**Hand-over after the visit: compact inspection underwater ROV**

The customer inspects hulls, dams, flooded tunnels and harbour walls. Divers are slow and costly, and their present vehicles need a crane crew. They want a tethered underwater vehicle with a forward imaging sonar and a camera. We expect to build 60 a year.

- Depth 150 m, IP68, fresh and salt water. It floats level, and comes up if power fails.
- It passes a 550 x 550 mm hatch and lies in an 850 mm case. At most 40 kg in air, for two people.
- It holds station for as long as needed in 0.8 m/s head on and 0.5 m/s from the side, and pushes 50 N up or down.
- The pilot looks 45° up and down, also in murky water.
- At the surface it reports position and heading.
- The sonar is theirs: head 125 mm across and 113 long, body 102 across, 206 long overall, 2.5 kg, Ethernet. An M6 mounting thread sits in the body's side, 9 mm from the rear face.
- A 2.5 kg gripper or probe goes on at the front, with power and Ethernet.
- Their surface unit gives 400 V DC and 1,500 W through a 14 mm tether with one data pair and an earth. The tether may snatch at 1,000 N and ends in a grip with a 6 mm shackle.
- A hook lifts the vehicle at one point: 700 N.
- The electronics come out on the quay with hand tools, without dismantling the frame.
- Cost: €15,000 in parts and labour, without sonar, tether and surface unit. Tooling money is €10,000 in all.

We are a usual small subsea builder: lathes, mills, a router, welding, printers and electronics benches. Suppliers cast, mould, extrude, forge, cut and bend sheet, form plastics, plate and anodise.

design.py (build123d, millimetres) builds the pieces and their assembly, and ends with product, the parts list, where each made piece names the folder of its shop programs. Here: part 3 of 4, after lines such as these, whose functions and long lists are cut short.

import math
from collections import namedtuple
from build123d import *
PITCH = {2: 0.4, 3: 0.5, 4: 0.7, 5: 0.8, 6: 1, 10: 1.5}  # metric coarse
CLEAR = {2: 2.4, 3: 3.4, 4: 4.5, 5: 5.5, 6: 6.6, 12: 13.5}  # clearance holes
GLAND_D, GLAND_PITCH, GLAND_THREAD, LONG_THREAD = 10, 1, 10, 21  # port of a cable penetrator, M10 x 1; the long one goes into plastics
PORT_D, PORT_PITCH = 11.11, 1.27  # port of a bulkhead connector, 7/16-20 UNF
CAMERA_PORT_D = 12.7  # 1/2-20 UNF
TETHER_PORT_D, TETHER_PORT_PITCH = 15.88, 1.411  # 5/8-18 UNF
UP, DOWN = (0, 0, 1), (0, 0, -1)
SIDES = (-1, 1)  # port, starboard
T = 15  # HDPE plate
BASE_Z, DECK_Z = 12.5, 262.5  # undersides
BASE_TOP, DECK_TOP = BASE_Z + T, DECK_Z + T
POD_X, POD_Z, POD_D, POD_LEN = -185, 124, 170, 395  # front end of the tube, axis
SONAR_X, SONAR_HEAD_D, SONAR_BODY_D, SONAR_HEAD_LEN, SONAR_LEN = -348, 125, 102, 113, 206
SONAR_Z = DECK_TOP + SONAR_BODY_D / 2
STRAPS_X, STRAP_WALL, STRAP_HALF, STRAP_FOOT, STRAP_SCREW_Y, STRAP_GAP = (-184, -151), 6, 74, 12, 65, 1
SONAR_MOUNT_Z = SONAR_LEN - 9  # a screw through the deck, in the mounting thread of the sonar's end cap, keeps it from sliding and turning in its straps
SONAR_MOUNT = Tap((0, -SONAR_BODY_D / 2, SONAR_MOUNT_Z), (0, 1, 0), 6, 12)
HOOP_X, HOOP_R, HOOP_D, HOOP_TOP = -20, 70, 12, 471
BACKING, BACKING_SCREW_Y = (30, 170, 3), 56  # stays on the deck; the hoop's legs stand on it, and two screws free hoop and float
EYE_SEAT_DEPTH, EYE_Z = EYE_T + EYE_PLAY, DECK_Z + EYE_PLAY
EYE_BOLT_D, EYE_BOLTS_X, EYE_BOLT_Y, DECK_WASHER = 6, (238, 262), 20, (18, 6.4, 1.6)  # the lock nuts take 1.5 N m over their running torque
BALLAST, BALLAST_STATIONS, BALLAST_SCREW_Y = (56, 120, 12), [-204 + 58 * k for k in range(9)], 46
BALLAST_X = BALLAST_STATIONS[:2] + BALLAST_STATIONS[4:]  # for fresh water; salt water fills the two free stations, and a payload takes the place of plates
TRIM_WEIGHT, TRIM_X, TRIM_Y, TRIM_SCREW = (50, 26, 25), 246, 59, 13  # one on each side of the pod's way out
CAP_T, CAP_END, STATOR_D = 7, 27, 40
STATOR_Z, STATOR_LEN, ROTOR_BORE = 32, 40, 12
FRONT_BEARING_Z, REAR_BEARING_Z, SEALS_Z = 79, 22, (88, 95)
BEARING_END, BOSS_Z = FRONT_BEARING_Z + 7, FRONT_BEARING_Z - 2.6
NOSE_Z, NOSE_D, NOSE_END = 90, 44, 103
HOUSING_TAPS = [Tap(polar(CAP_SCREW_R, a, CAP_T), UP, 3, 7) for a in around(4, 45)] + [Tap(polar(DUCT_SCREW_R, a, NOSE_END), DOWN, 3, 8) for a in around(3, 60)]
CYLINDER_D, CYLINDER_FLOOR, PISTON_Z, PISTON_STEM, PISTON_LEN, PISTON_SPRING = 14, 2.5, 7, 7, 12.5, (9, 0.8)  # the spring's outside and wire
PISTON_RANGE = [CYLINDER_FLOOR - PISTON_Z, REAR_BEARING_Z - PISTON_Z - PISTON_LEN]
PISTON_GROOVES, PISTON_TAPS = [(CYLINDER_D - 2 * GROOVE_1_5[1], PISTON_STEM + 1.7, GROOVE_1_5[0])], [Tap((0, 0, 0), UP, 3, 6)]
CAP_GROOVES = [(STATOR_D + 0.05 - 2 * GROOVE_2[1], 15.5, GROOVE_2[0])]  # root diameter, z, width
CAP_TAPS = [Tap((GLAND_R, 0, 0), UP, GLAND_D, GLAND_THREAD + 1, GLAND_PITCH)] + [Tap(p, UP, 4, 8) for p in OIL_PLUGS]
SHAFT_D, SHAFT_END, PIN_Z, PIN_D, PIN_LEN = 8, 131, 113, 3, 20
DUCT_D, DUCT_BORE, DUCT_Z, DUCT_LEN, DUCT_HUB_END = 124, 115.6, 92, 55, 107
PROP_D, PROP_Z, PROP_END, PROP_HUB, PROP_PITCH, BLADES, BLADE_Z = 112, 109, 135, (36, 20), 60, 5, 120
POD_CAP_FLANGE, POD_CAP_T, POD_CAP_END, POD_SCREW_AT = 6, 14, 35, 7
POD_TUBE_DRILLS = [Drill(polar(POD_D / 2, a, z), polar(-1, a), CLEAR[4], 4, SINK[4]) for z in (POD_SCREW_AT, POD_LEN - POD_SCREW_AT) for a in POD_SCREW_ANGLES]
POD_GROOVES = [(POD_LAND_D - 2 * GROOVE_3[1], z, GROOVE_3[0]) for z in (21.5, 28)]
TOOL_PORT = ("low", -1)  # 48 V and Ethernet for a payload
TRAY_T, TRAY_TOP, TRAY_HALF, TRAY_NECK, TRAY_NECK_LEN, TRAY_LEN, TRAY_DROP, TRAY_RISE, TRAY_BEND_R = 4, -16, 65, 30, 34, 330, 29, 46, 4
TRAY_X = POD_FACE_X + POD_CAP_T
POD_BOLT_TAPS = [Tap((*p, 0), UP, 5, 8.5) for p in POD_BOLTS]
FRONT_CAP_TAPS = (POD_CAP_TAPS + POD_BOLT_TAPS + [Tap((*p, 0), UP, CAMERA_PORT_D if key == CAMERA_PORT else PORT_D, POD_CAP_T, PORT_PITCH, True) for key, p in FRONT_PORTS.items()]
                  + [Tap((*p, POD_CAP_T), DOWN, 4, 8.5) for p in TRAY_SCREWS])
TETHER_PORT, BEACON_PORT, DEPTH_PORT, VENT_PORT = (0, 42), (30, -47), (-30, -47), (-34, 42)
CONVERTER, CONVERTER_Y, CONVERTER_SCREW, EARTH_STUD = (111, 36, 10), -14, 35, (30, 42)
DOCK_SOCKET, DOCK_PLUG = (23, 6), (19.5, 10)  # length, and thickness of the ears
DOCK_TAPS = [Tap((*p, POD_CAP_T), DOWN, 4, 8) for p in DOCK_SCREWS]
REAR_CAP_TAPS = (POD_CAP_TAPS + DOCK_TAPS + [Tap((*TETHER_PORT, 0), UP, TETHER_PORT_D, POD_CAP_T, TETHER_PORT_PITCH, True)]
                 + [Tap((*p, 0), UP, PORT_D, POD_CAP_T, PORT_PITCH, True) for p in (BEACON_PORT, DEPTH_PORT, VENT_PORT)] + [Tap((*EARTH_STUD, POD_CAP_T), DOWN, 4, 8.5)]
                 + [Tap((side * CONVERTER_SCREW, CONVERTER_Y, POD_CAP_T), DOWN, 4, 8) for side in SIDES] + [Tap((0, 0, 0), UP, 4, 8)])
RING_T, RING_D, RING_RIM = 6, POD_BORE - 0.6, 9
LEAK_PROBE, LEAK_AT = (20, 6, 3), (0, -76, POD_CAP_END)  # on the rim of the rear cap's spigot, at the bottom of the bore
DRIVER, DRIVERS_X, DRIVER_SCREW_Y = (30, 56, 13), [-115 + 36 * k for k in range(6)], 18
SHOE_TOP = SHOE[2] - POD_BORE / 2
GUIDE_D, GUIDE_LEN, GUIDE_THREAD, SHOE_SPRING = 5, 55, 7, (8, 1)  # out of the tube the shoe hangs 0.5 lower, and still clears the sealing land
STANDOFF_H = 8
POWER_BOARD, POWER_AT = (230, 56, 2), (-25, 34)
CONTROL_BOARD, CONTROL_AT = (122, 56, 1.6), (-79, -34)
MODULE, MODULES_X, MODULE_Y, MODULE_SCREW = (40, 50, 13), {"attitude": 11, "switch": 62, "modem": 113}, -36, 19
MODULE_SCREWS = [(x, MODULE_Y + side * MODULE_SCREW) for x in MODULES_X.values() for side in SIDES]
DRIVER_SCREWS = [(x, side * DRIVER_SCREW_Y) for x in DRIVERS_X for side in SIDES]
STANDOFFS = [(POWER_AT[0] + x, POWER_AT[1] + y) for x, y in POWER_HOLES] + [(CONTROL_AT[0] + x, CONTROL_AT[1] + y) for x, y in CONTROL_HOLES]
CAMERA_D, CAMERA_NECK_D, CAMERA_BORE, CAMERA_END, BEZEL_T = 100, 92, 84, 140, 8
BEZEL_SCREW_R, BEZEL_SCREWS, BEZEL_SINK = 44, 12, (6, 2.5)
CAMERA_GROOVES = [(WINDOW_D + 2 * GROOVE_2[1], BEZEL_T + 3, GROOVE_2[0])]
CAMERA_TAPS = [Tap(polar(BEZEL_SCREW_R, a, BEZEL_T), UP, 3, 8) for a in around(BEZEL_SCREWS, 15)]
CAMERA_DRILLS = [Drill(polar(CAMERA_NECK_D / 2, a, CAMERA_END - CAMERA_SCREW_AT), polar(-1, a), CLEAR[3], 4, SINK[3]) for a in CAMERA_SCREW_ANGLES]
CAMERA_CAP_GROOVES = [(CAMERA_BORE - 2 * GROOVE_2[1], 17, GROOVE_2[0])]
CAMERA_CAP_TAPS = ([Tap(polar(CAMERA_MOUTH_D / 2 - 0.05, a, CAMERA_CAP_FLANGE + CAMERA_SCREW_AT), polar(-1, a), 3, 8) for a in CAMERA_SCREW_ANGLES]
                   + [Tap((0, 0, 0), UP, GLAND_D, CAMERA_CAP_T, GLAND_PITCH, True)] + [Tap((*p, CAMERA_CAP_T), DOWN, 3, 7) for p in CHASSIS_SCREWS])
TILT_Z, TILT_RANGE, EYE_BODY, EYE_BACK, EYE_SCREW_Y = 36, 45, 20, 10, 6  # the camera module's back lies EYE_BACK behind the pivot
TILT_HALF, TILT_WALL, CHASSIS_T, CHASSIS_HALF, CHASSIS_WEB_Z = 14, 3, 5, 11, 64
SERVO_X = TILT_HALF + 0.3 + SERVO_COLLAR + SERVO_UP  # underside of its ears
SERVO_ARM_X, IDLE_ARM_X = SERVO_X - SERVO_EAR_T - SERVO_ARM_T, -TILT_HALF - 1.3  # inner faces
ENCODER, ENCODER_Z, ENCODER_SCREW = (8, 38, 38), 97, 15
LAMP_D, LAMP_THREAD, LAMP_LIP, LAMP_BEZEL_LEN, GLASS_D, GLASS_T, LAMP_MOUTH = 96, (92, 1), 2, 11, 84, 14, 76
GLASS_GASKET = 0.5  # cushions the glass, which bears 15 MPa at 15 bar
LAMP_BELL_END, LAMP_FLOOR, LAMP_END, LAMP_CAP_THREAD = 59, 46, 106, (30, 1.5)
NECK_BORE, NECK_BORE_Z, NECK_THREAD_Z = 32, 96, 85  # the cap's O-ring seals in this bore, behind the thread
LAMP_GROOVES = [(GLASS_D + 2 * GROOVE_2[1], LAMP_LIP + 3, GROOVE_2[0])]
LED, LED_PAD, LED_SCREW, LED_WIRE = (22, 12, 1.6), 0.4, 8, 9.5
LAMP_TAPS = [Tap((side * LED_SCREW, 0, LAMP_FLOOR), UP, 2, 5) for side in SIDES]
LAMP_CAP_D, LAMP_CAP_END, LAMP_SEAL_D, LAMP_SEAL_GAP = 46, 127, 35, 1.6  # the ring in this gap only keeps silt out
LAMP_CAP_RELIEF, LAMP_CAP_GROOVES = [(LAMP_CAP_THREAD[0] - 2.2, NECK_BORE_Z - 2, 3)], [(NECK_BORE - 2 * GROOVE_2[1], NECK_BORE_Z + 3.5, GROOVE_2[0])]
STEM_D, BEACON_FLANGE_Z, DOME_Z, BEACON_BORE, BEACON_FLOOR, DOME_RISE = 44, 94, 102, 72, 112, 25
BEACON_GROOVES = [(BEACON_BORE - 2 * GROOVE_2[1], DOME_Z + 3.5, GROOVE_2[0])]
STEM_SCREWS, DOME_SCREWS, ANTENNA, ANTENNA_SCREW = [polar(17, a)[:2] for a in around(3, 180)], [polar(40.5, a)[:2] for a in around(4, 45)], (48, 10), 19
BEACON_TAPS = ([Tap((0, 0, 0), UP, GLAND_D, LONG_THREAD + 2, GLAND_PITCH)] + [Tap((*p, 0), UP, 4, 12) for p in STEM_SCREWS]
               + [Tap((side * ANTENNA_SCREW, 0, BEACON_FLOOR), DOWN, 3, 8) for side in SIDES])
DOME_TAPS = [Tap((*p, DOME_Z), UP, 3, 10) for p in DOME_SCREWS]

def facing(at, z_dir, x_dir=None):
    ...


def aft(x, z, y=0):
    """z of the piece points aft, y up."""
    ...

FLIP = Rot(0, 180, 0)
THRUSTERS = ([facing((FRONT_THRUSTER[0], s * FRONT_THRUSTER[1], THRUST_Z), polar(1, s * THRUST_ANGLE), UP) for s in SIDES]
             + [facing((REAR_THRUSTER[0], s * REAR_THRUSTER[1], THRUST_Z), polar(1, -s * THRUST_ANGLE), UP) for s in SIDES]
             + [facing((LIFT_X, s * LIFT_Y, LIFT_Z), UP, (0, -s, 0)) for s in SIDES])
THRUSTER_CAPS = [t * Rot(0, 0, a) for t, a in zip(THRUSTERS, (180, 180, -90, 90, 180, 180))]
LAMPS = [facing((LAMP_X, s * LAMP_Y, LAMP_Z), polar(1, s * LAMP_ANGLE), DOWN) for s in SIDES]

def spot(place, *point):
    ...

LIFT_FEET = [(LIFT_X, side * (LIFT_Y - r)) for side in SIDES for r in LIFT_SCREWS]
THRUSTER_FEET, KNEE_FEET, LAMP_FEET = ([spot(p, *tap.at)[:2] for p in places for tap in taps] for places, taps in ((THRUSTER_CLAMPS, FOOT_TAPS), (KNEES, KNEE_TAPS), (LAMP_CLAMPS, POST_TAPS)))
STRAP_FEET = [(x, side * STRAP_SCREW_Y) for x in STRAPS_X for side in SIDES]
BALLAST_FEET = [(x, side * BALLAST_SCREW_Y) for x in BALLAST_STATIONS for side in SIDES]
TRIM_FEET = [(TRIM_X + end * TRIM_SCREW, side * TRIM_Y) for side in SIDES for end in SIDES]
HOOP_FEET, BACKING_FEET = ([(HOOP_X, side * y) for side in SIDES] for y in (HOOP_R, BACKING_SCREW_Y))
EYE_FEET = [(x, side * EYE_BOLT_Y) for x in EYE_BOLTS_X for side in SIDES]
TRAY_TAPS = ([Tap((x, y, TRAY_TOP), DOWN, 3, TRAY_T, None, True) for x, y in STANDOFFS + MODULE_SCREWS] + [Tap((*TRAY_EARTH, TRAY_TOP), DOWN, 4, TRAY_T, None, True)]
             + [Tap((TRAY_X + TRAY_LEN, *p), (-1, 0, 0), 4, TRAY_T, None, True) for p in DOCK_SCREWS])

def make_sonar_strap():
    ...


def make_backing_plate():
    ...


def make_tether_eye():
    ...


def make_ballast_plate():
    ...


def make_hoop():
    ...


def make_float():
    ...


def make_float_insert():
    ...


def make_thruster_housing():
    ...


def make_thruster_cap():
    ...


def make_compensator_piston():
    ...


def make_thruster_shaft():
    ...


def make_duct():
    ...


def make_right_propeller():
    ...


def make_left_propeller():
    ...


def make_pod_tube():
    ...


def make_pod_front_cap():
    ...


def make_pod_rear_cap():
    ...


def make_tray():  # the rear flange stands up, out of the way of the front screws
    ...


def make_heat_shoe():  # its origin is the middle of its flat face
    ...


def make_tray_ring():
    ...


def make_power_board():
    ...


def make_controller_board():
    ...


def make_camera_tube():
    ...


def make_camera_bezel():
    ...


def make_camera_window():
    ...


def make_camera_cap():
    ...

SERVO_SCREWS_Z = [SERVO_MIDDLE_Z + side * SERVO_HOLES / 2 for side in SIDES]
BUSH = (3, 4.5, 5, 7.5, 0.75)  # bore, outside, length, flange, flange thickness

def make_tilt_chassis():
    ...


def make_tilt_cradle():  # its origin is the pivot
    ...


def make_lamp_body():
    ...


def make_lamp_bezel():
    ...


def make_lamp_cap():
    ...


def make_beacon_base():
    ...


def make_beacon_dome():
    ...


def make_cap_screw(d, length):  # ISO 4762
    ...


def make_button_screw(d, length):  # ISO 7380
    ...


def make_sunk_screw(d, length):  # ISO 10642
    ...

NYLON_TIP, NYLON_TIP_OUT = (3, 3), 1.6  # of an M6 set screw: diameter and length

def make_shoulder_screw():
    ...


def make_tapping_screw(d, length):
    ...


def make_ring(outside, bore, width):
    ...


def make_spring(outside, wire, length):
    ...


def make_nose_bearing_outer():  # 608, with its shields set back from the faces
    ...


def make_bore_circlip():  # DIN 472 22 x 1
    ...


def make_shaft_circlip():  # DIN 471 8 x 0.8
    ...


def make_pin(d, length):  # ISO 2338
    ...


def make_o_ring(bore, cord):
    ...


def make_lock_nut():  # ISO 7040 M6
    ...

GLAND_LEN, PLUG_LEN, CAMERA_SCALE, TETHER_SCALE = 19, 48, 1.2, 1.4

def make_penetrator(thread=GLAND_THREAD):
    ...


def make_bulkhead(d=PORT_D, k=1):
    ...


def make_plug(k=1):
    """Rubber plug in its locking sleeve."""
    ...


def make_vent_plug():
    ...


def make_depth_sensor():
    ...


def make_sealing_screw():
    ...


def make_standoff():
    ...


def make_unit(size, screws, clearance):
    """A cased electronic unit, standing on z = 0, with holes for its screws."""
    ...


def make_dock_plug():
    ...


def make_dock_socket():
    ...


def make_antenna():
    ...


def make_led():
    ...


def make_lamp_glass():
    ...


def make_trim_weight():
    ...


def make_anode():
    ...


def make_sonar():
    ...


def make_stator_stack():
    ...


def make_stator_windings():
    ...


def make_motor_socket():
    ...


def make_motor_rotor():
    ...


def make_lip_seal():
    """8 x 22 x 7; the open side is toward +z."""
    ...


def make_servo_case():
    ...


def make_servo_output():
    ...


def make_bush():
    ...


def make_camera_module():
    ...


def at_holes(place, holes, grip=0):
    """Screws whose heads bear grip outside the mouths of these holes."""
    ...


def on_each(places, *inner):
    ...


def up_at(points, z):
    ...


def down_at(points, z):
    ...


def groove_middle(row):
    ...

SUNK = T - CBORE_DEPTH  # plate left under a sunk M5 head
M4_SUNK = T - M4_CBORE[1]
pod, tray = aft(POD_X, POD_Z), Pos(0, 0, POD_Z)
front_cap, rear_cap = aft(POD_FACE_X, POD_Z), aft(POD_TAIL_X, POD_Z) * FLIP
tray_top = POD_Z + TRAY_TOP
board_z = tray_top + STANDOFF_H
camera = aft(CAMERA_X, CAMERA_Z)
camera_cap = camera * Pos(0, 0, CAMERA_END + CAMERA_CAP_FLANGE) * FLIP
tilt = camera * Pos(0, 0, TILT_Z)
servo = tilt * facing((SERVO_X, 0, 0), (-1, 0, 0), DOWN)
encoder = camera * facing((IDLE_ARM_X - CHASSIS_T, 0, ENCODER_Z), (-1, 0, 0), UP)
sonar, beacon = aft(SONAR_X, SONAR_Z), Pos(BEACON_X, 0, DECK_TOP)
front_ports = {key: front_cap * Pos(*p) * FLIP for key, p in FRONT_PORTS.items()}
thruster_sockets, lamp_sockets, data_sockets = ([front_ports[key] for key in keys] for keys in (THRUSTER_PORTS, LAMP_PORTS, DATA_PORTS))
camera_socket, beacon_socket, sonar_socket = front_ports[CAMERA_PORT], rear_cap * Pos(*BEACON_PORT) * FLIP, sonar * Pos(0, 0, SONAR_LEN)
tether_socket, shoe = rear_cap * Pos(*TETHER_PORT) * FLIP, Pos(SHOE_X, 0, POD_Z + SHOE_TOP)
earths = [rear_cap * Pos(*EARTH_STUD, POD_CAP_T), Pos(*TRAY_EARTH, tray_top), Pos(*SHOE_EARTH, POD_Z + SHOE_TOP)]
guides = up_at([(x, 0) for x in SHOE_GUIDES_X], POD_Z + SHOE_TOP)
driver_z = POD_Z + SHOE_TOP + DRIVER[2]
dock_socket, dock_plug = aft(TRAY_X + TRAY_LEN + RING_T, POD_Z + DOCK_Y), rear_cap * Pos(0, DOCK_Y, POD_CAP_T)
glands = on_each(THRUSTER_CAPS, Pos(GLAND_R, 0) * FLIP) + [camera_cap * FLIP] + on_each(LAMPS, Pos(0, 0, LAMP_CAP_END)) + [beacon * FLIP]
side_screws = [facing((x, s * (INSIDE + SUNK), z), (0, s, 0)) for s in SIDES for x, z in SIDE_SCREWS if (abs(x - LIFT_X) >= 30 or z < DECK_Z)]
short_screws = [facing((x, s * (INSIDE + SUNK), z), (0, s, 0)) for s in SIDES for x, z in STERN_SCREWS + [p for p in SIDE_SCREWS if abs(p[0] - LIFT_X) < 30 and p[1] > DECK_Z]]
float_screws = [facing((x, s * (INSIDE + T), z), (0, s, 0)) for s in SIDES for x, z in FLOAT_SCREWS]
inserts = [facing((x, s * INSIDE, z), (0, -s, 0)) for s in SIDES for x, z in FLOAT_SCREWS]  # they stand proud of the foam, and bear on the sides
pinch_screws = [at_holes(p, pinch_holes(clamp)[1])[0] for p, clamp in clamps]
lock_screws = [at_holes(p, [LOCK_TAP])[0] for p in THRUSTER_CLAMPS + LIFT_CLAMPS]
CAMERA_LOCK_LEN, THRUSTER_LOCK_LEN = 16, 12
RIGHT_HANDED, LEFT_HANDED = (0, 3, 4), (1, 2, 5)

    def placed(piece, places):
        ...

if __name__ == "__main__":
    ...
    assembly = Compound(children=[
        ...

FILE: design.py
        *placed(make_cap_screw(4, 20), down_at(LAMP_FEET, BASE_TOP - M4_SUNK)),  # Lamp post screw
        *placed(make_cap_screw(5, 20), up_at(LIFT_FEET, DECK_Z + SUNK)),  # Lift clamp screw
        *placed(make_ballast_plate(), [Pos(x, 0, BASE_Z - BALLAST[2]) for x in BALLAST_X]),  # Ballast plate
        *placed(make_sunk_screw(6, 25), down_at([p for p in BALLAST_FEET if p[0] in BALLAST_X], BASE_Z - BALLAST[2])),  # Ballast screw
        *placed(make_trim_weight(), up_at([(TRIM_X, s * TRIM_Y) for s in SIDES], BASE_TOP)),  # Trim weight
        *placed(make_sunk_screw(6, 35), up_at(TRIM_FEET, BASE_TOP + TRIM_WEIGHT[2])),  # Trim screw
        Pos(0, 0, DECK_TOP) * make_float(),  # Float-1
        *placed(make_float_insert(), inserts),  # Float insert
        *placed(make_ring(12, 6.4, 1.6), float_screws),  # Float washer
        *placed(make_cap_screw(6, 30), on_each(float_screws, Pos(0, 0, 1.6))),  # Float screw
        Pos(HOOP_X, 0, DECK_Z) * make_hoop(),  # Hoop-1
        Pos(HOOP_X, 0, DECK_Z - BACKING[2]) * make_backing_plate(),  # Backing plate-1
        *placed(make_cap_screw(5, 16), down_at(BACKING_FEET, DECK_Z - BACKING[2])),  # Backing screw
        *placed(make_cap_screw(6, 16), down_at(HOOP_FEET, DECK_Z - BACKING[2])),  # Hoop screw
        Pos(0, 0, EYE_Z) * make_tether_eye(),  # Tether eye-1
        *placed(make_cap_screw(EYE_BOLT_D, 25), down_at(EYE_FEET, EYE_Z)),  # Eye screw
        *placed(make_ring(*DECK_WASHER), up_at(EYE_FEET, DECK_TOP) + at_holes(sonar, [SONAR_MOUNT], T)),  # Deck washer
        *placed(make_lock_nut(), up_at(EYE_FEET, DECK_TOP + DECK_WASHER[2])),  # Lock nut
        sonar * make_sonar(),  # Sonar-1
        *placed(make_cap_screw(SONAR_MOUNT.d, 25), at_holes(sonar, [SONAR_MOUNT], T + DECK_WASHER[2])),  # Sonar screw
        *placed(make_sonar_strap(), [aft(x - T / 2, SONAR_Z) for x in STRAPS_X]),  # Sonar strap
        *placed(make_cap_screw(5, 25), up_at(STRAP_FEET, DECK_TOP + STRAP_GAP + STRAP_FOOT)),  # Strap screw
        # thrusters
        *placed(make_thruster_housing(), THRUSTERS),  # Thruster housing
        *placed(make_thruster_cap(), THRUSTER_CAPS),  # Thruster cap
        *placed(make_o_ring(36, 2), on_each(THRUSTERS, groove_middle(CAP_GROOVES[0]))),  # Thruster O-ring
        *placed(make_button_screw(3, 12), [p for t in THRUSTERS for p in at_holes(t, HOUSING_TAPS[:4], CAP_T)]),  # Thruster cap screw
        *placed(make_sealing_screw(), [p for t in THRUSTER_CAPS for p in at_holes(t, CAP_TAPS[1:])]),  # Oil plug
        *placed(make_compensator_piston(), on_each(THRUSTERS, Pos(0, 0, PISTON_Z))),  # Compensator piston
        *placed(make_o_ring(11.5, 1.5), on_each(THRUSTERS, Pos(0, 0, PISTON_Z) * groove_middle(PISTON_GROOVES[0]))),  # Piston O-ring
        *placed(make_spring(*PISTON_SPRING, PISTON_Z + PISTON_STEM - CYLINDER_FLOOR), on_each(THRUSTERS, Pos(0, 0, CYLINDER_FLOOR))),  # Piston spring
        *placed(make_motor_socket(), on_each(THRUSTER_CAPS, Pos(0, 0, CAP_END))),  # Motor socket
        *placed(make_stator_stack(), on_each(THRUSTER_CAPS, Pos(0, 0, STATOR_Z))),  # Motor stator
        *placed(make_stator_windings(), on_each(THRUSTER_CAPS, Pos(0, 0, STATOR_Z))),  # Motor windings
        *placed(make_motor_rotor(), on_each(THRUSTERS, Pos(0, 0, STATOR_Z))),  # Motor rotor
        *placed(make_thruster_shaft(), THRUSTERS),  # Thruster shaft
        *placed(make_nose_bearing_outer(), on_each(THRUSTERS, Pos(0, 0, FRONT_BEARING_Z))),  # Nose bearing outer ring
        *placed(make_ring(12.5, 8, 7), on_each(THRUSTERS, Pos(0, 0, FRONT_BEARING_Z))),  # Nose bearing inner ring
        *placed(make_bore_circlip(), on_each(THRUSTERS, Pos(0, 0, FRONT_BEARING_Z) * FLIP)),  # Bore circlip
        *placed(make_shaft_circlip(), on_each(THRUSTERS, Pos(0, 0, BEARING_END))),  # Shaft circlip
        *placed(make_ring(16, 10.8, 5), on_each(THRUSTERS, Pos(0, 0, REAR_BEARING_Z))),  # Cap bearing outer ring
        *placed(make_ring(10.6, 8, 5), on_each(THRUSTERS, Pos(0, 0, REAR_BEARING_Z))),  # Cap bearing inner ring
        *placed(make_lip_seal(), on_each(THRUSTERS, Pos(0, 0, SEALS_Z[1]) * FLIP, Pos(0, 0, SEALS_Z[1]))),  # Shaft seal
        *placed(make_duct(), THRUSTERS),  # Duct
        *placed(make_sunk_screw(3, 10), [p for t in THRUSTERS for p in at_holes(t, HOUSING_TAPS[4:], DUCT_HUB_END - NOSE_END)]),  # Duct screw
        *placed(make_pin(PIN_D, PIN_LEN), on_each(THRUSTERS, facing((-PIN_LEN / 2, 0, PIN_Z), (1, 0, 0)))),  # Drive pin
        *placed(make_right_propeller(), [THRUSTERS[k] for k in RIGHT_HANDED]),  # Right propeller
        *placed(make_left_propeller(), [THRUSTERS[k] for k in LEFT_HANDED]),  # Left propeller
        *placed(make_cap_screw(4, 12), on_each(THRUSTERS, Pos(0, 0, PROP_END))),  # Propeller screw
        *placed(make_penetrator(), glands[:7]),  # Penetrator
        *placed(make_penetrator(LONG_THREAD), glands[7:]),  # Long penetrator
        # pod
        pod * make_pod_tube(),  # Pod tube-1
        front_cap * make_pod_front_cap(),  # Pod front cap-1
        rear_cap * make_pod_rear_cap(),  # Pod rear cap-1
        *placed(make_o_ring(157, 3), on_each([front_cap, rear_cap], *map(groove_middle, POD_GROOVES))),  # Pod O-ring
        *placed(make_sunk_screw(4, 12), at_holes(pod, POD_TUBE_DRILLS)),  # Pod cap screw
        *placed(make_cap_screw(5, 16), at_holes(front_cap, POD_BOLT_TAPS, T - POD_CAP_FLANGE)),  # Pod screw
        *placed(make_bulkhead(), [*thruster_sockets, beacon_socket]),  # Bulkhead connector
        *placed(make_plug(), [*thruster_sockets, beacon_socket]),  # Cable plug
        *placed(make_bulkhead(), lamp_sockets),  # Lamp connector
        *placed(make_plug(), lamp_sockets),  # Lamp plug
        *placed(make_bulkhead(), [*data_sockets, sonar_socket]),  # Data connector
        *placed(make_plug(), [data_sockets[0], sonar_socket]),  # Data plug

        camera_socket * make_bulkhead(CAMERA_PORT_D, CAMERA_SCALE),  # Camera connector-1
        camera_socket * make_plug(CAMERA_SCALE),  # Camera plug-1
        front_ports[TOOL_PORT] * make_plug(),  # Blanking plug-1
        tether_socket * make_bulkhead(TETHER_PORT_D, TETHER_SCALE),  # Tether connector-1
        tether_socket * make_plug(TETHER_SCALE),  # Tether plug-1
        rear_cap * Pos(*VENT_PORT) * FLIP * make_vent_plug(),  # Vent plug-1
        rear_cap * Pos(*DEPTH_PORT) * FLIP * make_depth_sensor(),  # Depth sensor-1
        rear_cap * FLIP * make_anode(),  # Anode-1
        rear_cap * Pos(0, CONVERTER_Y, POD_CAP_T) * make_unit(CONVERTER, [(s * CONVERTER_SCREW, 0) for s in SIDES], CLEAR[4]),  # Bus converter-1
        *placed(make_cap_screw(4, 16), at_holes(rear_cap, REAR_CAP_TAPS[-3:], CONVERTER[2])),  # Rear cap screw
        *placed(make_ring(8, 4.3, 0.8), earths),  # Earth tag
        *placed(make_ring(9, 4.3, 0.5), on_each(earths, Pos(0, 0, 0.8))),  # Earth washer
        *placed(make_cap_screw(4, 8), on_each(earths, Pos(0, 0, 1.3))),  # Earth stud
        dock_plug * make_dock_plug(),  # Dock plug-1
        dock_socket * make_dock_socket(),  # Dock socket-1
        *placed(make_cap_screw(4, 16), at_holes(rear_cap, DOCK_TAPS, DOCK_PLUG[1]) + at_holes(tray, TRAY_TAPS[-2:], RING_T + DOCK_SOCKET[1])),  # Dock screw
        tray * make_tray(),  # Tray-1
        aft(TRAY_X + TRAY_LEN, POD_Z) * make_tray_ring(),  # Tray ring-1
        rear_cap * Pos(*LEAK_AT) * make_unit(LEAK_PROBE, [], 0),  # Leak probe-1
        *placed(make_cap_screw(4, 10), at_holes(front_cap, FRONT_CAP_TAPS[-2:], TRAY_T)),  # Tray screw
        shoe * make_heat_shoe(),  # Heat shoe-1
        *placed(make_shoulder_screw(), guides),  # Shoe guide
        *placed(make_spring(*SHOE_SPRING, TRAY_TOP - TRAY_T - SHOE_TOP), guides),  # Shoe spring
        *placed(make_unit(DRIVER, [(0, s * DRIVER_SCREW_Y) for s in SIDES], CLEAR[3]), up_at([(x, 0) for x in DRIVERS_X], POD_Z + SHOE_TOP)),  # Thruster driver
        *placed(make_cap_screw(3, 18), up_at(DRIVER_SCREWS, driver_z)),  # Driver screw
        *placed(make_cap_screw(3, 16), up_at(MODULE_SCREWS, tray_top + MODULE[2])),  # Unit screw
        Pos(MODULES_X["attitude"], MODULE_Y, tray_top) * make_unit(MODULE, [(0, s * MODULE_SCREW) for s in SIDES], CLEAR[3]),  # Attitude sensor-1
        Pos(MODULES_X["switch"], MODULE_Y, tray_top) * make_unit(MODULE, [(0, s * MODULE_SCREW) for s in SIDES], CLEAR[3]),  # Ethernet switch-1
        Pos(MODULES_X["modem"], MODULE_Y, tray_top) * make_unit(MODULE, [(0, s * MODULE_SCREW) for s in SIDES], CLEAR[3]),  # Tether modem-1
        *placed(make_standoff(), up_at(STANDOFFS, tray_top)),  # Standoff
        Pos(*POWER_AT, board_z) * make_power_board(),  # Power board-1
        Pos(*CONTROL_AT, board_z) * make_controller_board(),  # Controller board-1
        *placed(make_cap_screw(3, 6), up_at(STANDOFFS[:6], board_z + POWER_BOARD[2]) + up_at(STANDOFFS[6:], board_z + CONTROL_BOARD[2])),  # Board screw
        # camera
        camera * make_camera_tube(),  # Camera tube-1
        camera * make_camera_bezel(),  # Camera bezel-1
        camera * Pos(0, 0, BEZEL_T) * make_camera_window(),  # Camera window-1
        camera * groove_middle(CAMERA_GROOVES[0]) * make_o_ring(76, 2),  # Window O-ring-1
        *placed(make_cap_screw(3, 12), at_holes(camera, CAMERA_TAPS, BEZEL_T - BEZEL_SINK[1])),  # Bezel screw
        camera_cap * make_camera_cap(),  # Camera cap-1
        camera_cap * groove_middle(CAMERA_CAP_GROOVES[0]) * make_o_ring(80, 2),  # Camera O-ring-1
        *placed(make_sunk_screw(3, 10), at_holes(camera, CAMERA_DRILLS)),  # Camera cap screw
        camera * make_tilt_chassis(),  # Tilt chassis-1
        *placed(make_cap_screw(3, 10), at_holes(camera_cap, CAMERA_CAP_TAPS[-2:], CHASSIS_T)),  # Chassis screw
        servo * make_servo_case(),  # Tilt servo case-1
        servo * make_servo_output(),  # Tilt servo output-1
        *placed(make_tapping_screw(2.2, 9.5), [camera * facing((SERVO_X, 0, z), (1, 0, 0)) for z in SERVO_SCREWS_Z]),  # Servo screw
        tilt * make_tilt_cradle(),  # Tilt cradle-1
        tilt * facing((IDLE_ARM_X, 0, 0), (1, 0, 0)) * make_bush(),  # Tilt bush-1
        tilt * facing((-EYE_BODY / 2 - 0.4, 0, 0), (-1, 0, 0)) * make_pin(BUSH[0], 10),  # Tilt pin-1
        tilt * make_camera_module(),  # Camera module-1
        *placed(make_cap_screw(2, 6), [tilt * Pos(0, s * EYE_SCREW_Y, EYE_BACK + TILT_WALL) for s in SIDES]),  # Module screw
        encoder * make_unit(ENCODER[::-1], [(s * ENCODER_SCREW, 0) for s in SIDES], CLEAR[2]),  # Video encoder-1
        *placed(make_tapping_screw(2.2, 13), [encoder * Pos(s * ENCODER_SCREW, 0, ENCODER[0]) for s in SIDES]),  # Encoder screw
        # lamps and beacon
        *placed(make_lamp_body(), LAMPS),  # Lamp body
        *placed(make_lamp_bezel(), LAMPS),  # Lamp bezel
        *placed(make_lamp_glass(), on_each(LAMPS, Pos(0, 0, LAMP_LIP))),  # Lamp glass
        *placed(make_ring(GLASS_D, LAMP_MOUTH, GLASS_GASKET), on_each(LAMPS, Pos(0, 0, LAMP_LIP + GLASS_T))),  # Glass gasket
        *placed(make_o_ring(84, 2), on_each(LAMPS, groove_middle(LAMP_GROOVES[0]))),  # Glass O-ring
        *placed(make_unit((*LED[:2], LED_PAD), [(s * LED_SCREW, 0) for s in SIDES], CLEAR[2]), on_each(LAMPS, Pos(0, 0, LAMP_FLOOR) * FLIP)),  # Thermal pad
        *placed(make_led(), on_each(LAMPS, Pos(0, 0, LAMP_FLOOR - LED_PAD) * FLIP)),  # LED module
        *placed(make_cap_screw(2, 6), [p for lamp in LAMPS for p in at_holes(lamp, LAMP_TAPS, LED[2] + LED_PAD)]),  # LED screw
        *placed(make_lamp_cap(), LAMPS),  # Lamp cap
        *placed(make_o_ring(28, 2), on_each(LAMPS, groove_middle(LAMP_CAP_GROOVES[0]))),  # Neck O-ring
        *placed(make_o_ring(LAMP_SEAL_D, 2), on_each(LAMPS, Pos(0, 0, LAMP_END + LAMP_SEAL_GAP / 2))),  # Lamp O-ring
        beacon * make_beacon_base(),  # Beacon base-1
        beacon * make_beacon_dome(),  # Beacon dome-1
        beacon * groove_middle(BEACON_GROOVES[0]) * make_o_ring(68, 2),  # Beacon O-ring-1
        beacon * Pos(0, 0, BEACON_FLOOR) * make_antenna(),  # Beacon unit-1
        *placed(make_cap_screw(3, 16), at_holes(beacon, BEACON_TAPS[-2:], ANTENNA[1]) + at_holes(beacon, DOME_TAPS, DOME_Z - BEACON_FLANGE_Z)),  # Beacon screw
        *placed(make_cap_screw(4, 25), at_holes(beacon, BEACON_TAPS[1:4], T)),  # Stem screw
    ])

    # ------------------------------------------------------------ pieces
    WHITE, BLACK, BRIGHT = "#ececf2 plastic", "#17171a anodised aluminium", "stainless steel"
    ALLOY, STAINLESS = "aluminium 6061-T6", "stainless steel 316"

    def thread(male, d, pitch, z0, z1, x=0, y=0):
        return {"male": male, "d": d, "pitch": pitch, "from": [x, y, z0], "to": [x, y, z1]}

    made = {
        **{name: ("HDPE", WHITE) for name in ("Base", "Deck", "Port side", "Starboard side", "Stern frame", "Cheek", "Camera plate", "Pod saddle", "Pod runner",
                                              "Thruster clamp", "Starboard thruster clamp", "Lift clamp", "Lamp clamp", "Sonar strap", "Tray ring")},
        **{name: ("PA6", "#ece6d2 plastic") for name in ("Camera cradle", "Lamp cap")},
        **{name: (STAINLESS, BRIGHT) for name in ("Ballast plate", "Float insert", "Hoop", "Backing plate", "Tether eye", "Thruster shaft")},
        **{name: (ALLOY, "#1c4586 anodised aluminium") for name in ("Thruster housing", "Thruster cap")},
        **{name: (ALLOY, "#3f4038 anodised aluminium") for name in ("Pod tube", "Pod front cap", "Pod rear cap")},
        **{name: (ALLOY, BLACK) for name in ("Camera tube", "Camera bezel", "Camera cap")},
        **{name: (ALLOY, "polished aluminium") for name in ("Lamp body", "Lamp bezel")},
        **{name: ("PA12", "black plastic") for name in ("Right propeller", "Left propeller", "Tilt chassis", "Tilt cradle")},
        **{name: ("acetal (POM)", "white plastic") for name in ("Beacon base", "Beacon dome", "Compensator piston")},
        **{name: ("FR4", "green") for name in ("Power board", "Controller board")},
        "Float": ("foam", "#f7e018 paint"),  # rigid polyurethane buoyancy foam of 240 kg/m3, sealed with epoxy under the paint
        **{name: ("HDPE", "#26272a plastic") for name in ("Pod keeper", "Thruster knee")},
        "Heat shoe": (ALLOY, "aluminium"),
        "Duct": ("ASA", "#f2f0ee plastic"),
        "Tray": ("aluminium 5052-H32", "aluminium"),
        "Camera window": ("acrylic", "clear"),
    }
    pieces = {name: {"folder": name.lower().replace(" ", "_"), "material": material, "finish": finish} for name, (material, finish) in made.items()}
    pieces["Lamp body"]["threads"] = [thread(True, *LAMP_THREAD, LAMP_LIP, LAMP_BEZEL_LEN), thread(False, *LAMP_CAP_THREAD, NECK_BORE_Z, NECK_THREAD_Z)]
    pieces["Lamp bezel"]["threads"] = [thread(False, *LAMP_THREAD, LAMP_BEZEL_LEN, LAMP_LIP + 2)]
    pieces["Lamp cap"]["threads"] = [thread(True, *LAMP_CAP_THREAD, NECK_THREAD_Z + 1, LAMP_CAP_RELIEF[0][1])]

    fasteners = {  # all A4 stainless, set in jointing paste where they enter aluminium; the hoop's screws and the thrusters' cap and duct screws have a nylon locking patch, which the sizes' names leave out
        "ISO4762 M5x30": ["Side screw"], "ISO4762 M5x25": ["Cheek foot screw", "Deck screw", "Strap screw", "Knee screw"],
        "ISO4762 M5x20": ["Short side screw", "Saddle screw", "Runner screw", "Post screw", "Lift clamp screw"], "ISO4762 M5x16": ["Pod screw", "Backing screw"],
        "ISO4762 M6x30": ["Float screw"], "ISO4762 M6x25": ["Eye screw", "Sonar screw"], "ISO4762 M6x16": ["Hoop screw"],
        "ISO4762 M4x30": ["Pinch screw"], "ISO4762 M4x25": ["Keeper screw", "Stem screw"], "ISO4762 M4x20": ["Lamp post screw"],
        "ISO4762 M4x16": ["Rear cap screw", "Dock screw"], "ISO4762 M4x12": ["Propeller screw", "Clip screw"], "ISO4762 M4x10": ["Tray screw"], "ISO4762 M4x8": ["Earth stud"],
        "ISO4762 M3x18": ["Driver screw"], "ISO4762 M3x16": ["Unit screw", "Beacon screw"], "ISO4762 M3x12": ["Bezel screw"], "ISO4762 M3x10": ["Chassis screw"], "ISO4762 M3x6": ["Board screw"],
        "ISO4762 M2x6": ["Module screw", "LED screw"], "ISO7380 M5x25": ["Cheek screw"], "ISO7380 M4x25": ["Cradle screw"], "ISO7380 M3x12": ["Thruster cap screw"],
        "ISO10642 M6x35": ["Trim screw"], "ISO10642 M6x25": ["Ballast screw"], "ISO10642 M4x12": ["Pod cap screw"], "ISO10642 M3x10": ["Duct screw", "Camera cap screw"],
        "TAPPING 2.2x9.5": ["Servo screw"], "TAPPING 2.2x13": ["Encoder screw"],
        "ISO7040 M6": ["Lock nut"], "DIN137 M4": ["Earth washer"], "ISO7089 M6": ["Float washer"], "ISO7089 M5": ["Knee washer"], "ISO2338 3x20": ["Drive pin"], "ISO2338 3x10": ["Tilt pin"],
    }
    pieces |= {name: {"bought": size, "material": STAINLESS, "finish": BRIGHT} for size, names in fasteners.items() for name in names}
    o_rings = {"Thruster O-ring": "36x2", "Piston O-ring": "11.5x1.5", "Pod O-ring": "157x3", "Window O-ring": "76x2", "Camera O-ring": "80x2",
               "Glass O-ring": "84x2", "Neck O-ring": "28x2", "Lamp O-ring": "35x2", "Beacon O-ring": "68x2"}
    pieces |= {name: {"bought": "ORING " + size, "material": "rubber NBR", "finish": "black rubber"} for name, size in o_rings.items()}
    pieces |= {f"{where} bearing {ring} ring": {"bought": "BEARING " + size} for where, size in (("Nose", "608"), ("Cap", "688")) for ring in ("outer", "inner")}

    def unit(name, material, finish, grams, *threads):
        return {"bought": name, "material": material, "finish": finish, "grams": grams} | ({"threads": list(threads)} if threads else {})

    MOTOR, SERVO = "frameless brushless motor 40 x 40, bore 12, 48 V, 0.5 N m, 3000 rpm, 200 W", "hobby servo micro 13 g, metal gears, 0.18 N m"
    for where, length, grams in (("Camera", CAMERA_LOCK_LEN, 2.3), ("Thruster", THRUSTER_LOCK_LEN, 1.5)):  # the tip leaves the anodising whole
        size = f"set screw with nylon tip M6 x {length}, socket 3, stainless A4"
        pieces[where + " lock screw"] = unit(size, STAINLESS, BRIGHT, grams, thread(True, 6, PITCH[6], 0, NYLON_TIP_OUT - length))
        pieces[where + " lock tip"] = unit(size, "pa66", "white nylon", 0.024)
    for socket, plug, contacts, amps, port, d, k, grams in (("Bulkhead connector", "Cable plug", 4, 10, "7/16-20", PORT_D, 1, (30, 14)),
                                                            ("Lamp connector", "Lamp plug", 3, 10, "7/16-20", PORT_D, 1, (30, 14)),
                                                            ("Data connector", "Data plug", 8, 5, "7/16-20", PORT_D, 1, (30, 14)),
                                                            ("Camera connector", "Camera plug", 10, 5, "1/2-20", CAMERA_PORT_D, CAMERA_SCALE, (48, 24))):
        pieces[socket] = unit(f"wet-mate bulkhead connector, micro circular, {contacts} contacts, keyed, {port} UNF with face O-ring, 300 V {amps} A", STAINLESS, BRIGHT, grams[0],
                              thread(True, d, PORT_PITCH, 0, -POD_CAP_T), thread(True, 14 * k, 1.5, 8 * k, 18 * k))
        pieces[plug] = unit(f"wet-mate cable plug, micro circular, {contacts} contacts, keyed, with locking sleeve, 300 V {amps} A", "chloroprene and acetal", "black plastic", grams[1],
                            thread(False, 14 * k, 1.5, 9 * k, 19 * k))
    k = TETHER_SCALE
    pieces |= {
        "Motor stator": unit(MOTOR, "laminated silicon steel", "steel", 205),
        "Motor windings": unit(MOTOR, "copper, potted, with a keyed plug", "copper", 21),
        "Motor rotor": unit(MOTOR, "steel ring with neodymium magnets", "nickel", 112),
        "Motor socket": unit("keyed socket, 3 poles, 15 A, 12.5 x 5.2 x 7", "PA6 with gilded contacts", "yellow plastic", 0.8),
        "Bore circlip": unit("bore circlip DIN 472 22 x 1, groove 23 x 1.1", "spring steel", "blackened spring steel", 1) | {"flexible": True},
        "Shaft circlip": unit("shaft circlip DIN 471 8 x 0.8, groove 7.6 x 0.9", "spring steel", "blackened spring steel", 0.24) | {"flexible": True},
        "Piston spring": unit("compression spring, wire 0.8, 9 across, free length 21, solid 6.5, 1.1 N/mm, stainless 316", STAINLESS, BRIGHT, 0.8),
        "Shoe spring": unit("compression spring, wire 1, 8 across, free length 68, solid 24, 1.2 N/mm, stainless", STAINLESS, BRIGHT, 3.3),
        "Shoe guide": unit("shoulder screw 5 x 55, M4, stainless", STAINLESS, BRIGHT, 11, thread(True, 4, PITCH[4], 0, -GUIDE_THREAD)),
        "Dock plug": unit("blind-mate drawer plug, keyed, 2 x 35 A, leading earth and 16 signal pins", "PBT-GF30", "black plastic", 22),
        "Dock socket": unit("blind-mate drawer socket, keyed, floating insert, 2 x 35 A, leading earth and 16 signal contacts", "PBT-GF30", "black plastic", 22),
        "Shaft seal": unit("high-pressure rotary shaft seal 8 x 22 x 7, rubber-covered case with PTFE lip, 25 bar", "rubber FKM", "black rubber", 5.1),
        "Oil plug": unit("sealing screw M4 x 6 with O-ring under the head", STAINLESS, BRIGHT, 1.1, thread(True, 4, PITCH[4], 0, -6)),
        "Penetrator": unit("potted subsea cable penetrator M10 x 1 with face O-ring, 300 m", STAINLESS, BRIGHT, 16.5, thread(True, GLAND_D, GLAND_PITCH, 0, -GLAND_THREAD)),
        "Long penetrator": unit("potted subsea cable penetrator M10 x 1, long thread, with face O-ring, 300 m", STAINLESS, BRIGHT, 21, thread(True, GLAND_D, GLAND_PITCH, 0, -LONG_THREAD)),
        "Blanking plug": unit("wet-mate dummy plug, micro circular, 8 contacts, with locking sleeve", "chloroprene and acetal", "black plastic", 14, thread(False, 14, 1.5, 9, 19)),
        "Tether connector": unit("wet-mate hybrid bulkhead connector, 3 power and 8 data pins, keyed, 5/8-18 UNF with face O-ring, 600 V 10 A", STAINLESS, BRIGHT, 80,
                                 thread(True, TETHER_PORT_D, TETHER_PORT_PITCH, 0, -POD_CAP_T), thread(True, 14 * k, 1.5, 8 * k, 18 * k)),
        "Tether plug": unit("wet-mate hybrid cable plug, keyed, with locking sleeve, 600 V 10 A", "chloroprene and acetal", "black plastic", 40, thread(False, 14 * k, 1.5, 9 * k, 19 * k)),
        "Vent plug": unit("vacuum test plug 7/16-20 UNF with face O-ring", STAINLESS, BRIGHT, 20, thread(True, PORT_D, PORT_PITCH, 0, -11)),
        "Depth sensor": unit("depth and temperature transducer 30 bar, 7/16-20 UNF with face O-ring, 5 V", STAINLESS, BRIGHT, 25, thread(True, PORT_D, PORT_PITCH, 0, -POD_CAP_T)),
        "Leak probe": unit("self-adhesive leak probe with sponge tip, 5 V", "FR4", "green", 0.6),
        "Earth tag": unit("crimped earth eyelet for M4, 1.5 mm2", "tinned copper", "tin", 0.25),
        "Trim weight": unit("trim weight 300 g, 50 x 26 x 25, vinyl-coated lead", "lead", "black plastic", 300),
        "Anode": unit("sacrificial disc anode 36 x 10", "zinc", "zinc", 64),
        "Deck washer": unit("large washer ISO7093 M6, 18 x 1.6, stainless A4", STAINLESS, BRIGHT, 2.8),
        "Cable clip": unit("P-clip for 6 mm cable, 10 wide, for M4, nylon", "PA6", "black plastic", 0.6),
        "Sonar": unit("multibeam imaging sonar 900 kHz, Ethernet, 12 to 48 V 25 W", "anodised aluminium and polyurethane", "glossy black paint", 2500,
                      thread(False, PORT_D, PORT_PITCH, SONAR_LEN, SONAR_LEN - POD_CAP_T),
                      {"male": False, "d": SONAR_MOUNT.d, "pitch": PITCH[SONAR_MOUNT.d], "from": SONAR_MOUNT.at, "to": (0, SONAR_MOUNT.depth - SONAR_BODY_D / 2, SONAR_MOUNT_Z)}),
        "Bus converter": unit("isolated DC-DC bus converter 400 V to 48 V, 1500 W, chassis mount, with input fuse", "aluminium", "aluminium", 150),
        "Thruster driver": unit("sensorless brushless motor driver 48 V 15 A, reversible, cased, with stall cut-out and settable I2t limit of the phase current", "aluminium", BLACK, 42),
        "Attitude sensor": unit("attitude sensor, gyroscope and accelerometer, 6 axes, 5 V 0.3 W", "aluminium", "#a82620 anodised aluminium", 30),
        "Ethernet switch": unit("Ethernet switch, 4 ports and serial bridge, 12 V 1 W", "ABS", "dark grey plastic", 25),
        "Tether modem": unit("two-wire Ethernet tether modem, 12 V 3 W", "ABS", "blue plastic", 30),
        "Standoff": unit("male-female hexagon standoff M3 x 8 + 6, 5.5 across flats, brass", "brass", "brass", 1.78, thread(True, 3, PITCH[3], -0.75, -6), thread(False, 3, PITCH[3], STANDOFF_H, STANDOFF_H - 6)),
        "Tilt servo case": unit(SERVO, "pa6, glass-filled", "black plastic", 12.7),
        "Tilt servo output": unit(SERVO, "brass", "brass", 0.7),
        "Tilt bush": unit("flanged plain bush 3 x 4.5 x 5, flange 7.5, plastic", "filled pa6 with solid lubricant", "dark grey plastic", 0.09),
        "Camera module": unit("low-light camera module 1080p with M12 lens, 12 V 1 W", "ABS", "black plastic", 12, *[thread(False, 2, PITCH[2], EYE_BACK, EYE_BACK - 5, 0, s * EYE_SCREW_Y) for s in SIDES]),
        "Video encoder": unit("H.264 video encoder, Ethernet, 12 V 2 W", "FR4", "green", 16),
        "Lamp glass": unit("toughened borosilicate glass disc 84 x 14", "glass", "clear", 173),
        "Glass gasket": unit("sight-glass gasket 84 x 76 x 0.5", "aramid fibre sheet", "grey plastic", 0.9),
        "Thermal pad": unit("thermal pad 22 x 12 x 0.4, 6 W/mK", "silicone", "grey plastic", 0.25),
        "LED module": unit("LED chip-on-board module 48 V 15 W with current regulator", "aluminium", "#fff3b0 plastic", 1.5),
        "Beacon unit": unit("GNSS receiver with patch antenna and 3-axis compass, serial, 5 V 0.3 W", "FR4 and ceramic", "green", 35),
    }

    # ------------------------------------------------------------ what moves, and what holds
    def named(name, *numbers):
        return [f"{name}-{n}" for n in numbers]

    def share(name, k, each):
        """The copies that belong to unit k, when each unit has so many."""
        return named(name, *range(k * each + 1, (k + 1) * each + 1))

    def way(place, *direction):
        return [round(v, 5) for v in Vector(spot(place, *direction)) - place.position]

    PROPELLER_NAMES = ["front port", "front starboard", "rear port", "rear starboard", "vertical port", "vertical starboard"]
    propellers = {k: f"{hand} propeller-{n + 1}" for hand, units in (("Right", RIGHT_HANDED), ("Left", LEFT_HANDED)) for n, k in enumerate(units)}
    bodies, joints, drives, joins, stops, springs = {"frame": ["Base-1"]}, [], [], [], [], []
    for k, (name, place) in enumerate(zip(PROPELLER_NAMES, THRUSTERS)):
        n = k + 1
        bodies[name + " rotor"] = [f"{piece}-{n}" for piece in ("Thruster shaft", "Motor rotor", "Nose bearing inner ring", "Cap bearing inner ring", "Shaft circlip", "Drive pin", "Propeller screw")] + [propellers[k]]
        joints.append({"name": name, "type": "hinge", "on": "frame", "moves": name + " rotor", "at": spot(place, 0, 0, BLADE_Z), "axis": way(place, *UP)})
        drives.append({"joint": name, "by": [f"Motor stator-{n}", f"Motor rotor-{n}"], "rated": 0.5, "peak": 1.2, "speed": 18000, "brake": False})
        joins += [[f"{a}-{n}", f"{b}-{n}", how] for a, b, how in (
            ("Motor stator", "Thruster housing", "glue"), ("Motor rotor", "Thruster shaft", "glue"), ("Motor socket", "Thruster cap", "glue"),
            ("Nose bearing outer ring", "Thruster housing", "press"), ("Nose bearing inner ring", "Thruster shaft", "press"), ("Cap bearing inner ring", "Thruster shaft", "press"),
            ("Propeller screw", "Thruster shaft", "glue"))]  # medium thread lock, which a key undoes
        piston = name + " compensator"
        bodies[piston] = [f"Compensator piston-{n}", f"Piston O-ring-{n}"]
        joints.append({"name": piston, "type": "slide", "on": "frame", "moves": piston, "at": spot(place, 0, 0, PISTON_Z), "axis": way(place, *UP), "range": PISTON_RANGE, "holds_by": "load"})
        stops += [{"joint": piston, "at": at, "between": [f"Compensator piston-{n}", f"{stop}-{n}"]} for at, stop in zip(PISTON_RANGE, ("Thruster cap", "Cap bearing outer ring"))]
        springs.append({"copy": f"Piston spring-{n}", "from": ["frame", spot(place, 0, 0, CYLINDER_FLOOR)], "to": [piston, spot(place, 0, 0, PISTON_Z + PISTON_STEM)]})
        joins += [[seal, f"Thruster housing-{n}", "press"] for seal in share("Shaft seal", k, 2)]
    holders = [f"{hand} clamp-{n}" for n in (1, 2) for hand in ("Thruster", "Starboard thruster")] + named("Lift clamp", 1, 2)
    joins += [[holder, f"Thruster housing-{k + 1}", "clamp"] for k, holder in enumerate(holders)]
    joins += [[f"Lamp clamp-{n}", f"Lamp body-{n}", "clamp"] for n in (1, 2)] + [[f"Sonar strap-{n}", "Sonar-1", "clamp"] for n in (1, 2)]
    joins += [["Sonar screw-1", "Sonar-1", "glue"]]  # medium thread lock, since the deck creeps under the head
    joins += [[insert, "Float-1", "glue"] for insert in share("Float insert", 0, 4)]
    joins += [["Leak probe-1", "Pod rear cap-1", "glue"], ["Tilt bush-1", "Tilt chassis-1", "glue"], ["Tilt pin-1", "Tilt cradle-1", "glue"], ["Tilt servo output-1", "Tilt cradle-1", "glue"]]
    bodies["camera head"] = ["Tilt cradle-1", "Tilt servo output-1", "Tilt pin-1", "Camera module-1", *named("Module screw", 1, 2)]
    joints.append({"name": "camera tilt", "type": "hinge", "on": "frame", "moves": "camera head", "at": tuple(tilt.position), "axis": [0, 1, 0], "range": [-TILT_RANGE, TILT_RANGE]})
    drives.append({"joint": "camera tilt", "by": ["Tilt servo case-1", "Tilt servo output-1"], "rated": 0.06, "peak": 0.18, "speed": 45, "brake": False})

    # ------------------------------------------------------------ order of assembly
    AFT, FORE, PORT, STARBOARD = (1, 0, 0), (-1, 0, 0), (0, -1, 0), (0, 1, 0)

    def put(copies, side=None, travel=40, *corners):
        """From one side; where that doesn't clear the rest, on along further moves of 60."""
        moves = [[travel * v for v in side]] + [[60 * v for v in turn] for turn in corners] if corners else None
        return {"put": [copies] if isinstance(copies, str) else copies} | ({"path": moves} if corners else {"from": list(side), "travel": travel} if side else {})

    def group(name, *steps):
        return {"group": name, "steps": list(steps)}

    def screwed(copies, places, travel=40):
        return [put(copy, way(place, *UP), travel) for copy, place in zip(copies, places)]

    def tightened(k):
        return screwed([f"Pinch screw-{k + 1}"], [pinch_screws[k]], 32) + screwed([[f"Thruster lock screw-{k + 1}", f"Thruster lock tip-{k + 1}"]], [lock_screws[k]], 14)

    def thruster_steps(k):
        n, nose, tail = k + 1, way(THRUSTERS[k], *UP), way(THRUSTERS[k], *DOWN)
        bracket = group(f"bracket {n}", put(holders[k]), put(f"Thruster knee-{n}", nose, 10), put(f"Knee washer-{n}", nose, 10), put(f"Knee screw-{n}", nose, 30))
        return group(f"thruster {n}",
                     put(f"Thruster housing-{n}"), put([f"Nose bearing outer ring-{n}", f"Nose bearing inner ring-{n}"], tail, 82), put(f"Bore circlip-{n}", tail, 80),
                     put([f"Motor stator-{n}", f"Motor windings-{n}"], tail, 72),
                     group(f"rotor {n}", put(f"Thruster shaft-{n}"), put(f"Motor rotor-{n}", tail, 60), put([f"Cap bearing outer ring-{n}", f"Cap bearing inner ring-{n}"], tail, 10)),
                     put(f"@rotor {n}", tail, 128), put(f"Shaft circlip-{n}", nose, 48), *[put(seal, nose, 45) for seal in share("Shaft seal", k, 2)],
                     group(f"cap {n}", put(f"Thruster cap-{n}"), put(f"Piston spring-{n}", nose, 28),
                           group(f"piston {n}", put(f"Compensator piston-{n}"), put(f"Piston O-ring-{n}", nose, 6)), put(f"@piston {n}", nose, 20),
                           put(f"Thruster O-ring-{n}", nose, 14), put(f"Penetrator-{n}", tail, 14), put(f"Motor socket-{n}", nose, 10)),
                     put(f"@cap {n}", tail, 25), put(share("Thruster cap screw", k, 4), tail, 15), put(share("Oil plug", k, 2), tail, 10),
                     put(f"Duct-{n}", nose, 45), put(share("Duct screw", k, 3), nose, 15), put(f"Drive pin-{n}", way(THRUSTERS[k], 1, 0, 0), 16),
                     put(propellers[k], nose, 45), put(f"Propeller screw-{n}", nose, 15),
                     *([bracket, put(f"@bracket {n}", tail, 100), *tightened(k)] if k < 4 else []))

    def lamp_steps(k):
        n, back, front = k + 1, way(LAMPS[k], *UP), way(LAMPS[k], *DOWN)
        return group(f"lamp {n}",
                     put(f"Lamp body-{n}"), put(f"Thermal pad-{n}", front, 50), put(f"LED module-{n}", front, 50), put(share("LED screw", k, 2), front, 50),
                     put(f"Glass gasket-{n}", front, 20), put(f"Glass O-ring-{n}", front, 10), put(f"Lamp glass-{n}", front, 20), put(f"Lamp bezel-{n}", front, 15), put(f"Lamp clamp-{n}", back, 50), *screwed([f"Pinch screw-{6 + n}"], [pinch_screws[6 + k]]),
                     group(f"lamp cap {n}", put(f"Lamp cap-{n}"), put(f"Lamp O-ring-{n}", front, 25), put(f"Neck O-ring-{n}", front, 20), put(f"Long penetrator-{n}", back, 25)),
                     put(f"@lamp cap {n}", back, 25))

    def earthed(n, side):
        return [put(f"Earth {part}-{n}", side, 12) for part in ("tag", "washer", "stud")]

    order = [
        put("Base-1"),
        group("pod",
              put("Pod front cap-1"), *[put(ring, AFT, 25) for ring in named("Pod O-ring", 1, 2)],
              put(share("Bulkhead connector", 0, 6) + named("Lamp connector", 1, 2) + named("Data connector", 1, 2) + ["Camera connector-1"], FORE, 20),
              put("Tray-1", AFT, 30), put(named("Tray screw", 1, 2), AFT, 35),
              group("shoe", put("Heat shoe-1"), put(share("Thruster driver", 0, 6), UP, 20), put(share("Driver screw", 0, 12), UP, 20), *earthed(3, UP)),
              put("@shoe", DOWN, 20), put(named("Shoe spring", 1, 2), PORT, 70), put(named("Shoe guide", 1, 2), UP, 65), *earthed(2, UP),
              put(["Attitude sensor-1", "Ethernet switch-1", "Tether modem-1"], UP, 20), put(share("Unit screw", 0, 6), UP, 20),
              put(share("Standoff", 0, 10), UP, 10), put(["Power board-1", "Controller board-1"], UP, 20), put(share("Board screw", 0, 10), UP, 10),
              put("Tray ring-1", AFT, 10), put("Dock socket-1", AFT, 10), put(named("Dock screw", 3, 4), AFT, 20),
              put("Pod tube-1", AFT, 380), *screwed(share("Pod cap screw", 0, 4), at_holes(pod, POD_TUBE_DRILLS[:4]), 15),
              group("rear cap", put("Pod rear cap-1"), *[put(ring, FORE, 25) for ring in named("Pod O-ring", 3, 4)], put(["Bus converter-1", "Dock plug-1", "Leak probe-1"], FORE, 30),
                    put(named("Rear cap screw", 1, 2) + named("Dock screw", 1, 2), FORE, 30), *earthed(1, FORE),
                    put(["Bulkhead connector-7", "Tether connector-1", "Depth sensor-1", "Vent plug-1", "Anode-1"], AFT, 20), put("Rear cap screw-3", AFT, 20)),
              put("@rear cap", AFT, 42), *screwed(share("Pod cap screw", 1, 4), at_holes(pod, POD_TUBE_DRILLS[4:]), 15)),
        put(named("Pod saddle", 1, 2) + named("Pod runner", 1, 2), UP), put(share("Saddle screw", 0, 4) + share("Runner screw", 0, 4), DOWN),
        put("Pod keeper-1", FORE), put(share("Keeper screw", 0, 4), FORE), put(named("Trim weight", 1, 2), UP), put(share("Trim screw", 0, 4), UP, 45),
        *[put(share(name, k, 2), side, 15) for k, side in enumerate((PORT, STARBOARD)) for name in ("Cable clip", "Clip screw")],
        lamp_steps(0), put("@lamp 1", UP), lamp_steps(1), put("@lamp 2", UP), put(share("Lamp post screw", 0, 4), DOWN),
        group("nose",
              put("Camera cradle-1"), put("Camera plate-1", FORE), put("Camera plate-2", AFT), put(named("Cradle screw", 1, 2), FORE), put(named("Cradle screw", 3, 4), AFT),
              put("Cheek-1", PORT), put("Cheek-2", STARBOARD), put(share("Cheek screw", 0, 4), PORT), put(share("Cheek screw", 1, 4), STARBOARD),
              group("camera",
                    put("Camera cap-1"), put("Camera O-ring-1", FORE, 10), put("Penetrator-7", AFT, 14), put("Tilt chassis-1", FORE, 15), put(named("Chassis screw", 1, 2), FORE, 15),
                    put("Video encoder-1", PORT, 15), put(named("Encoder screw", 1, 2), PORT, 15), put("Tilt bush-1", STARBOARD, 8),
                    group("head", put("Tilt cradle-1"), put("Camera module-1", FORE, 20), put(named("Module screw", 1, 2), AFT, 10)), put("@head", UP, 30),
                    put(["Tilt servo case-1", "Tilt servo output-1"], STARBOARD, 15), put(named("Servo screw", 1, 2), STARBOARD, 10), put("Tilt pin-1", PORT, 12),
                    put("Camera tube-1", FORE, 125), *screwed(share("Camera cap screw", 0, 3), at_holes(camera, CAMERA_DRILLS), 12),
                    put("Window O-ring-1", FORE, 10), put("Camera window-1", FORE, 15), put("Camera bezel-1", FORE, 15), put(share("Bezel screw", 0, BEZEL_SCREWS), FORE, 15)),
              put("@camera", FORE, 190), *[put([f"Camera lock screw-{n}", f"Camera lock tip-{n}"], DOWN, 20) for n in (1, 2)]),
        put("@nose", FORE, 80), put(share("Cheek foot screw", 0, 4), DOWN),
        group("deck",
              put("Deck-1"), *[step for k in range(4) for step in (thruster_steps(k), put(f"@thruster {k + 1}", DOWN))], put(share("Post screw", 0, len(THRUSTER_FEET + KNEE_FEET)), UP),
              put(holders[4:], DOWN), put(share("Lift clamp screw", 0, 4), UP),
              *[step for k in (4, 5) for step in (thruster_steps(k), put(f"@thruster {k + 1}", UP, 100), *tightened(k))],
              put("Tether eye-1", DOWN), put(share("Eye screw", 0, 4), DOWN), put(share("Deck washer", 0, 4), UP, 25), put(share("Lock nut", 0, 4), UP, 25),
              put("Backing plate-1", DOWN), put(named("Backing screw", 1, 2), DOWN),
              group("beacon", put("Beacon base-1"), put("Beacon O-ring-1", UP, 10), put("Long penetrator-3", DOWN, 25), put("Beacon unit-1", UP, 15), put(named("Beacon screw", 1, 2), UP, 20),
                    put("Beacon dome-1", UP, 30), put(named("Beacon screw", 3, 4, 5, 6), DOWN, 20)),
              put("@beacon", UP), put(share("Stem screw", 0, 3), DOWN)),
        put("@deck", UP, 200), put(share("Deck screw", 0, 8), UP),
        group("sonar", put("Sonar-1"), put("Data connector-3", AFT, 20), put("Data plug-2", AFT, 20)), put("@sonar", UP),
        *[{"put": [copy], "path": [[0, 0, -40], [90, 0, 0], [0, -260, 0]]} for copy in ("Deck washer-5", "Sonar screw-1")],  # through the open side, in the pod's empty bay
        put(named("Sonar strap", 1, 2), UP, 115), put(share("Strap screw", 0, 4), UP),
        put("Stern frame-1", AFT), put("Port side-1", PORT), put("Starboard side-1", STARBOARD),
        *[put(share("Side screw", k, len(side_screws) // 2) + share("Short side screw", k, len(short_screws) // 2), side) for k, side in enumerate((PORT, STARBOARD))],
        group("float", put("Float-1"), put(named("Float insert", 1, 2), PORT, 25), put(named("Float insert", 3, 4), STARBOARD, 25)),
        put("@float", UP, 190), put("Hoop-1", UP, 150), put(named("Hoop screw", 1, 2), DOWN, 20),
        put(named("Float washer", 1, 2), PORT), put(named("Float screw", 1, 2), PORT), put(named("Float washer", 3, 4), STARBOARD), put(named("Float screw", 3, 4), STARBOARD),
        put("@pod", AFT, 540), put(named("Pod screw", 1, 2, 3), FORE, 20),
        *[{"put": [plug], "path": [[-40, 0, 0], [0, -p.position.Y, 100 - p.position.Z], [-230, 0, 0]]}  # between the cheeks
          for plug, p in zip(named("Lamp plug", 1, 2) + share("Cable plug", 0, 6) + ["Data plug-1", "Blanking plug-1", "Camera plug-1"],
                             lamp_sockets + thruster_sockets + data_sockets + [camera_socket])],
        put(["Cable plug-7", "Tether plug-1"], AFT),
        put(share("Ballast plate", 0, len(BALLAST_X)), DOWN), put(share("Ballast screw", 0, 2 * len(BALLAST_X)), DOWN),
    ]

    # ------------------------------------------------------------ cables
    def cable(d, finish, *corners, bend=None):
        """A cable on the frame along straight runs between corners, each rounded to bend where there is room."""
        points = [Vector(c) for c in corners]
        runs = [b - a for a, b in zip(points, points[1:])]
        turns = [0] + [math.tan(math.radians(a.get_angle(b)) / 2) for a, b in zip(runs, runs[1:])] + [0]
        room = [0.98 * run.length / max(turns[k] + turns[k + 1], 1e-9) for k, run in enumerate(runs)]
        radii = [0] + [min(bend or 4 * d, a, b) for a, b in zip(room, room[1:])] + [0]
        through = []
        for k, run in enumerate(runs):
            along = run.normalized()
            start, end = points[k] + along * (radii[k] * turns[k]), points[k + 1] - along * (radii[k + 1] * turns[k + 1])
            ends = [start, end] if (end - start).length > 2 else [end if k == len(runs) - 1 else start]
            through += [["frame", [round(v, 2) for v in p], [round(v, 3) for v in along]] for p in ends]
        return {"d": d, "finish": finish, "through": through}
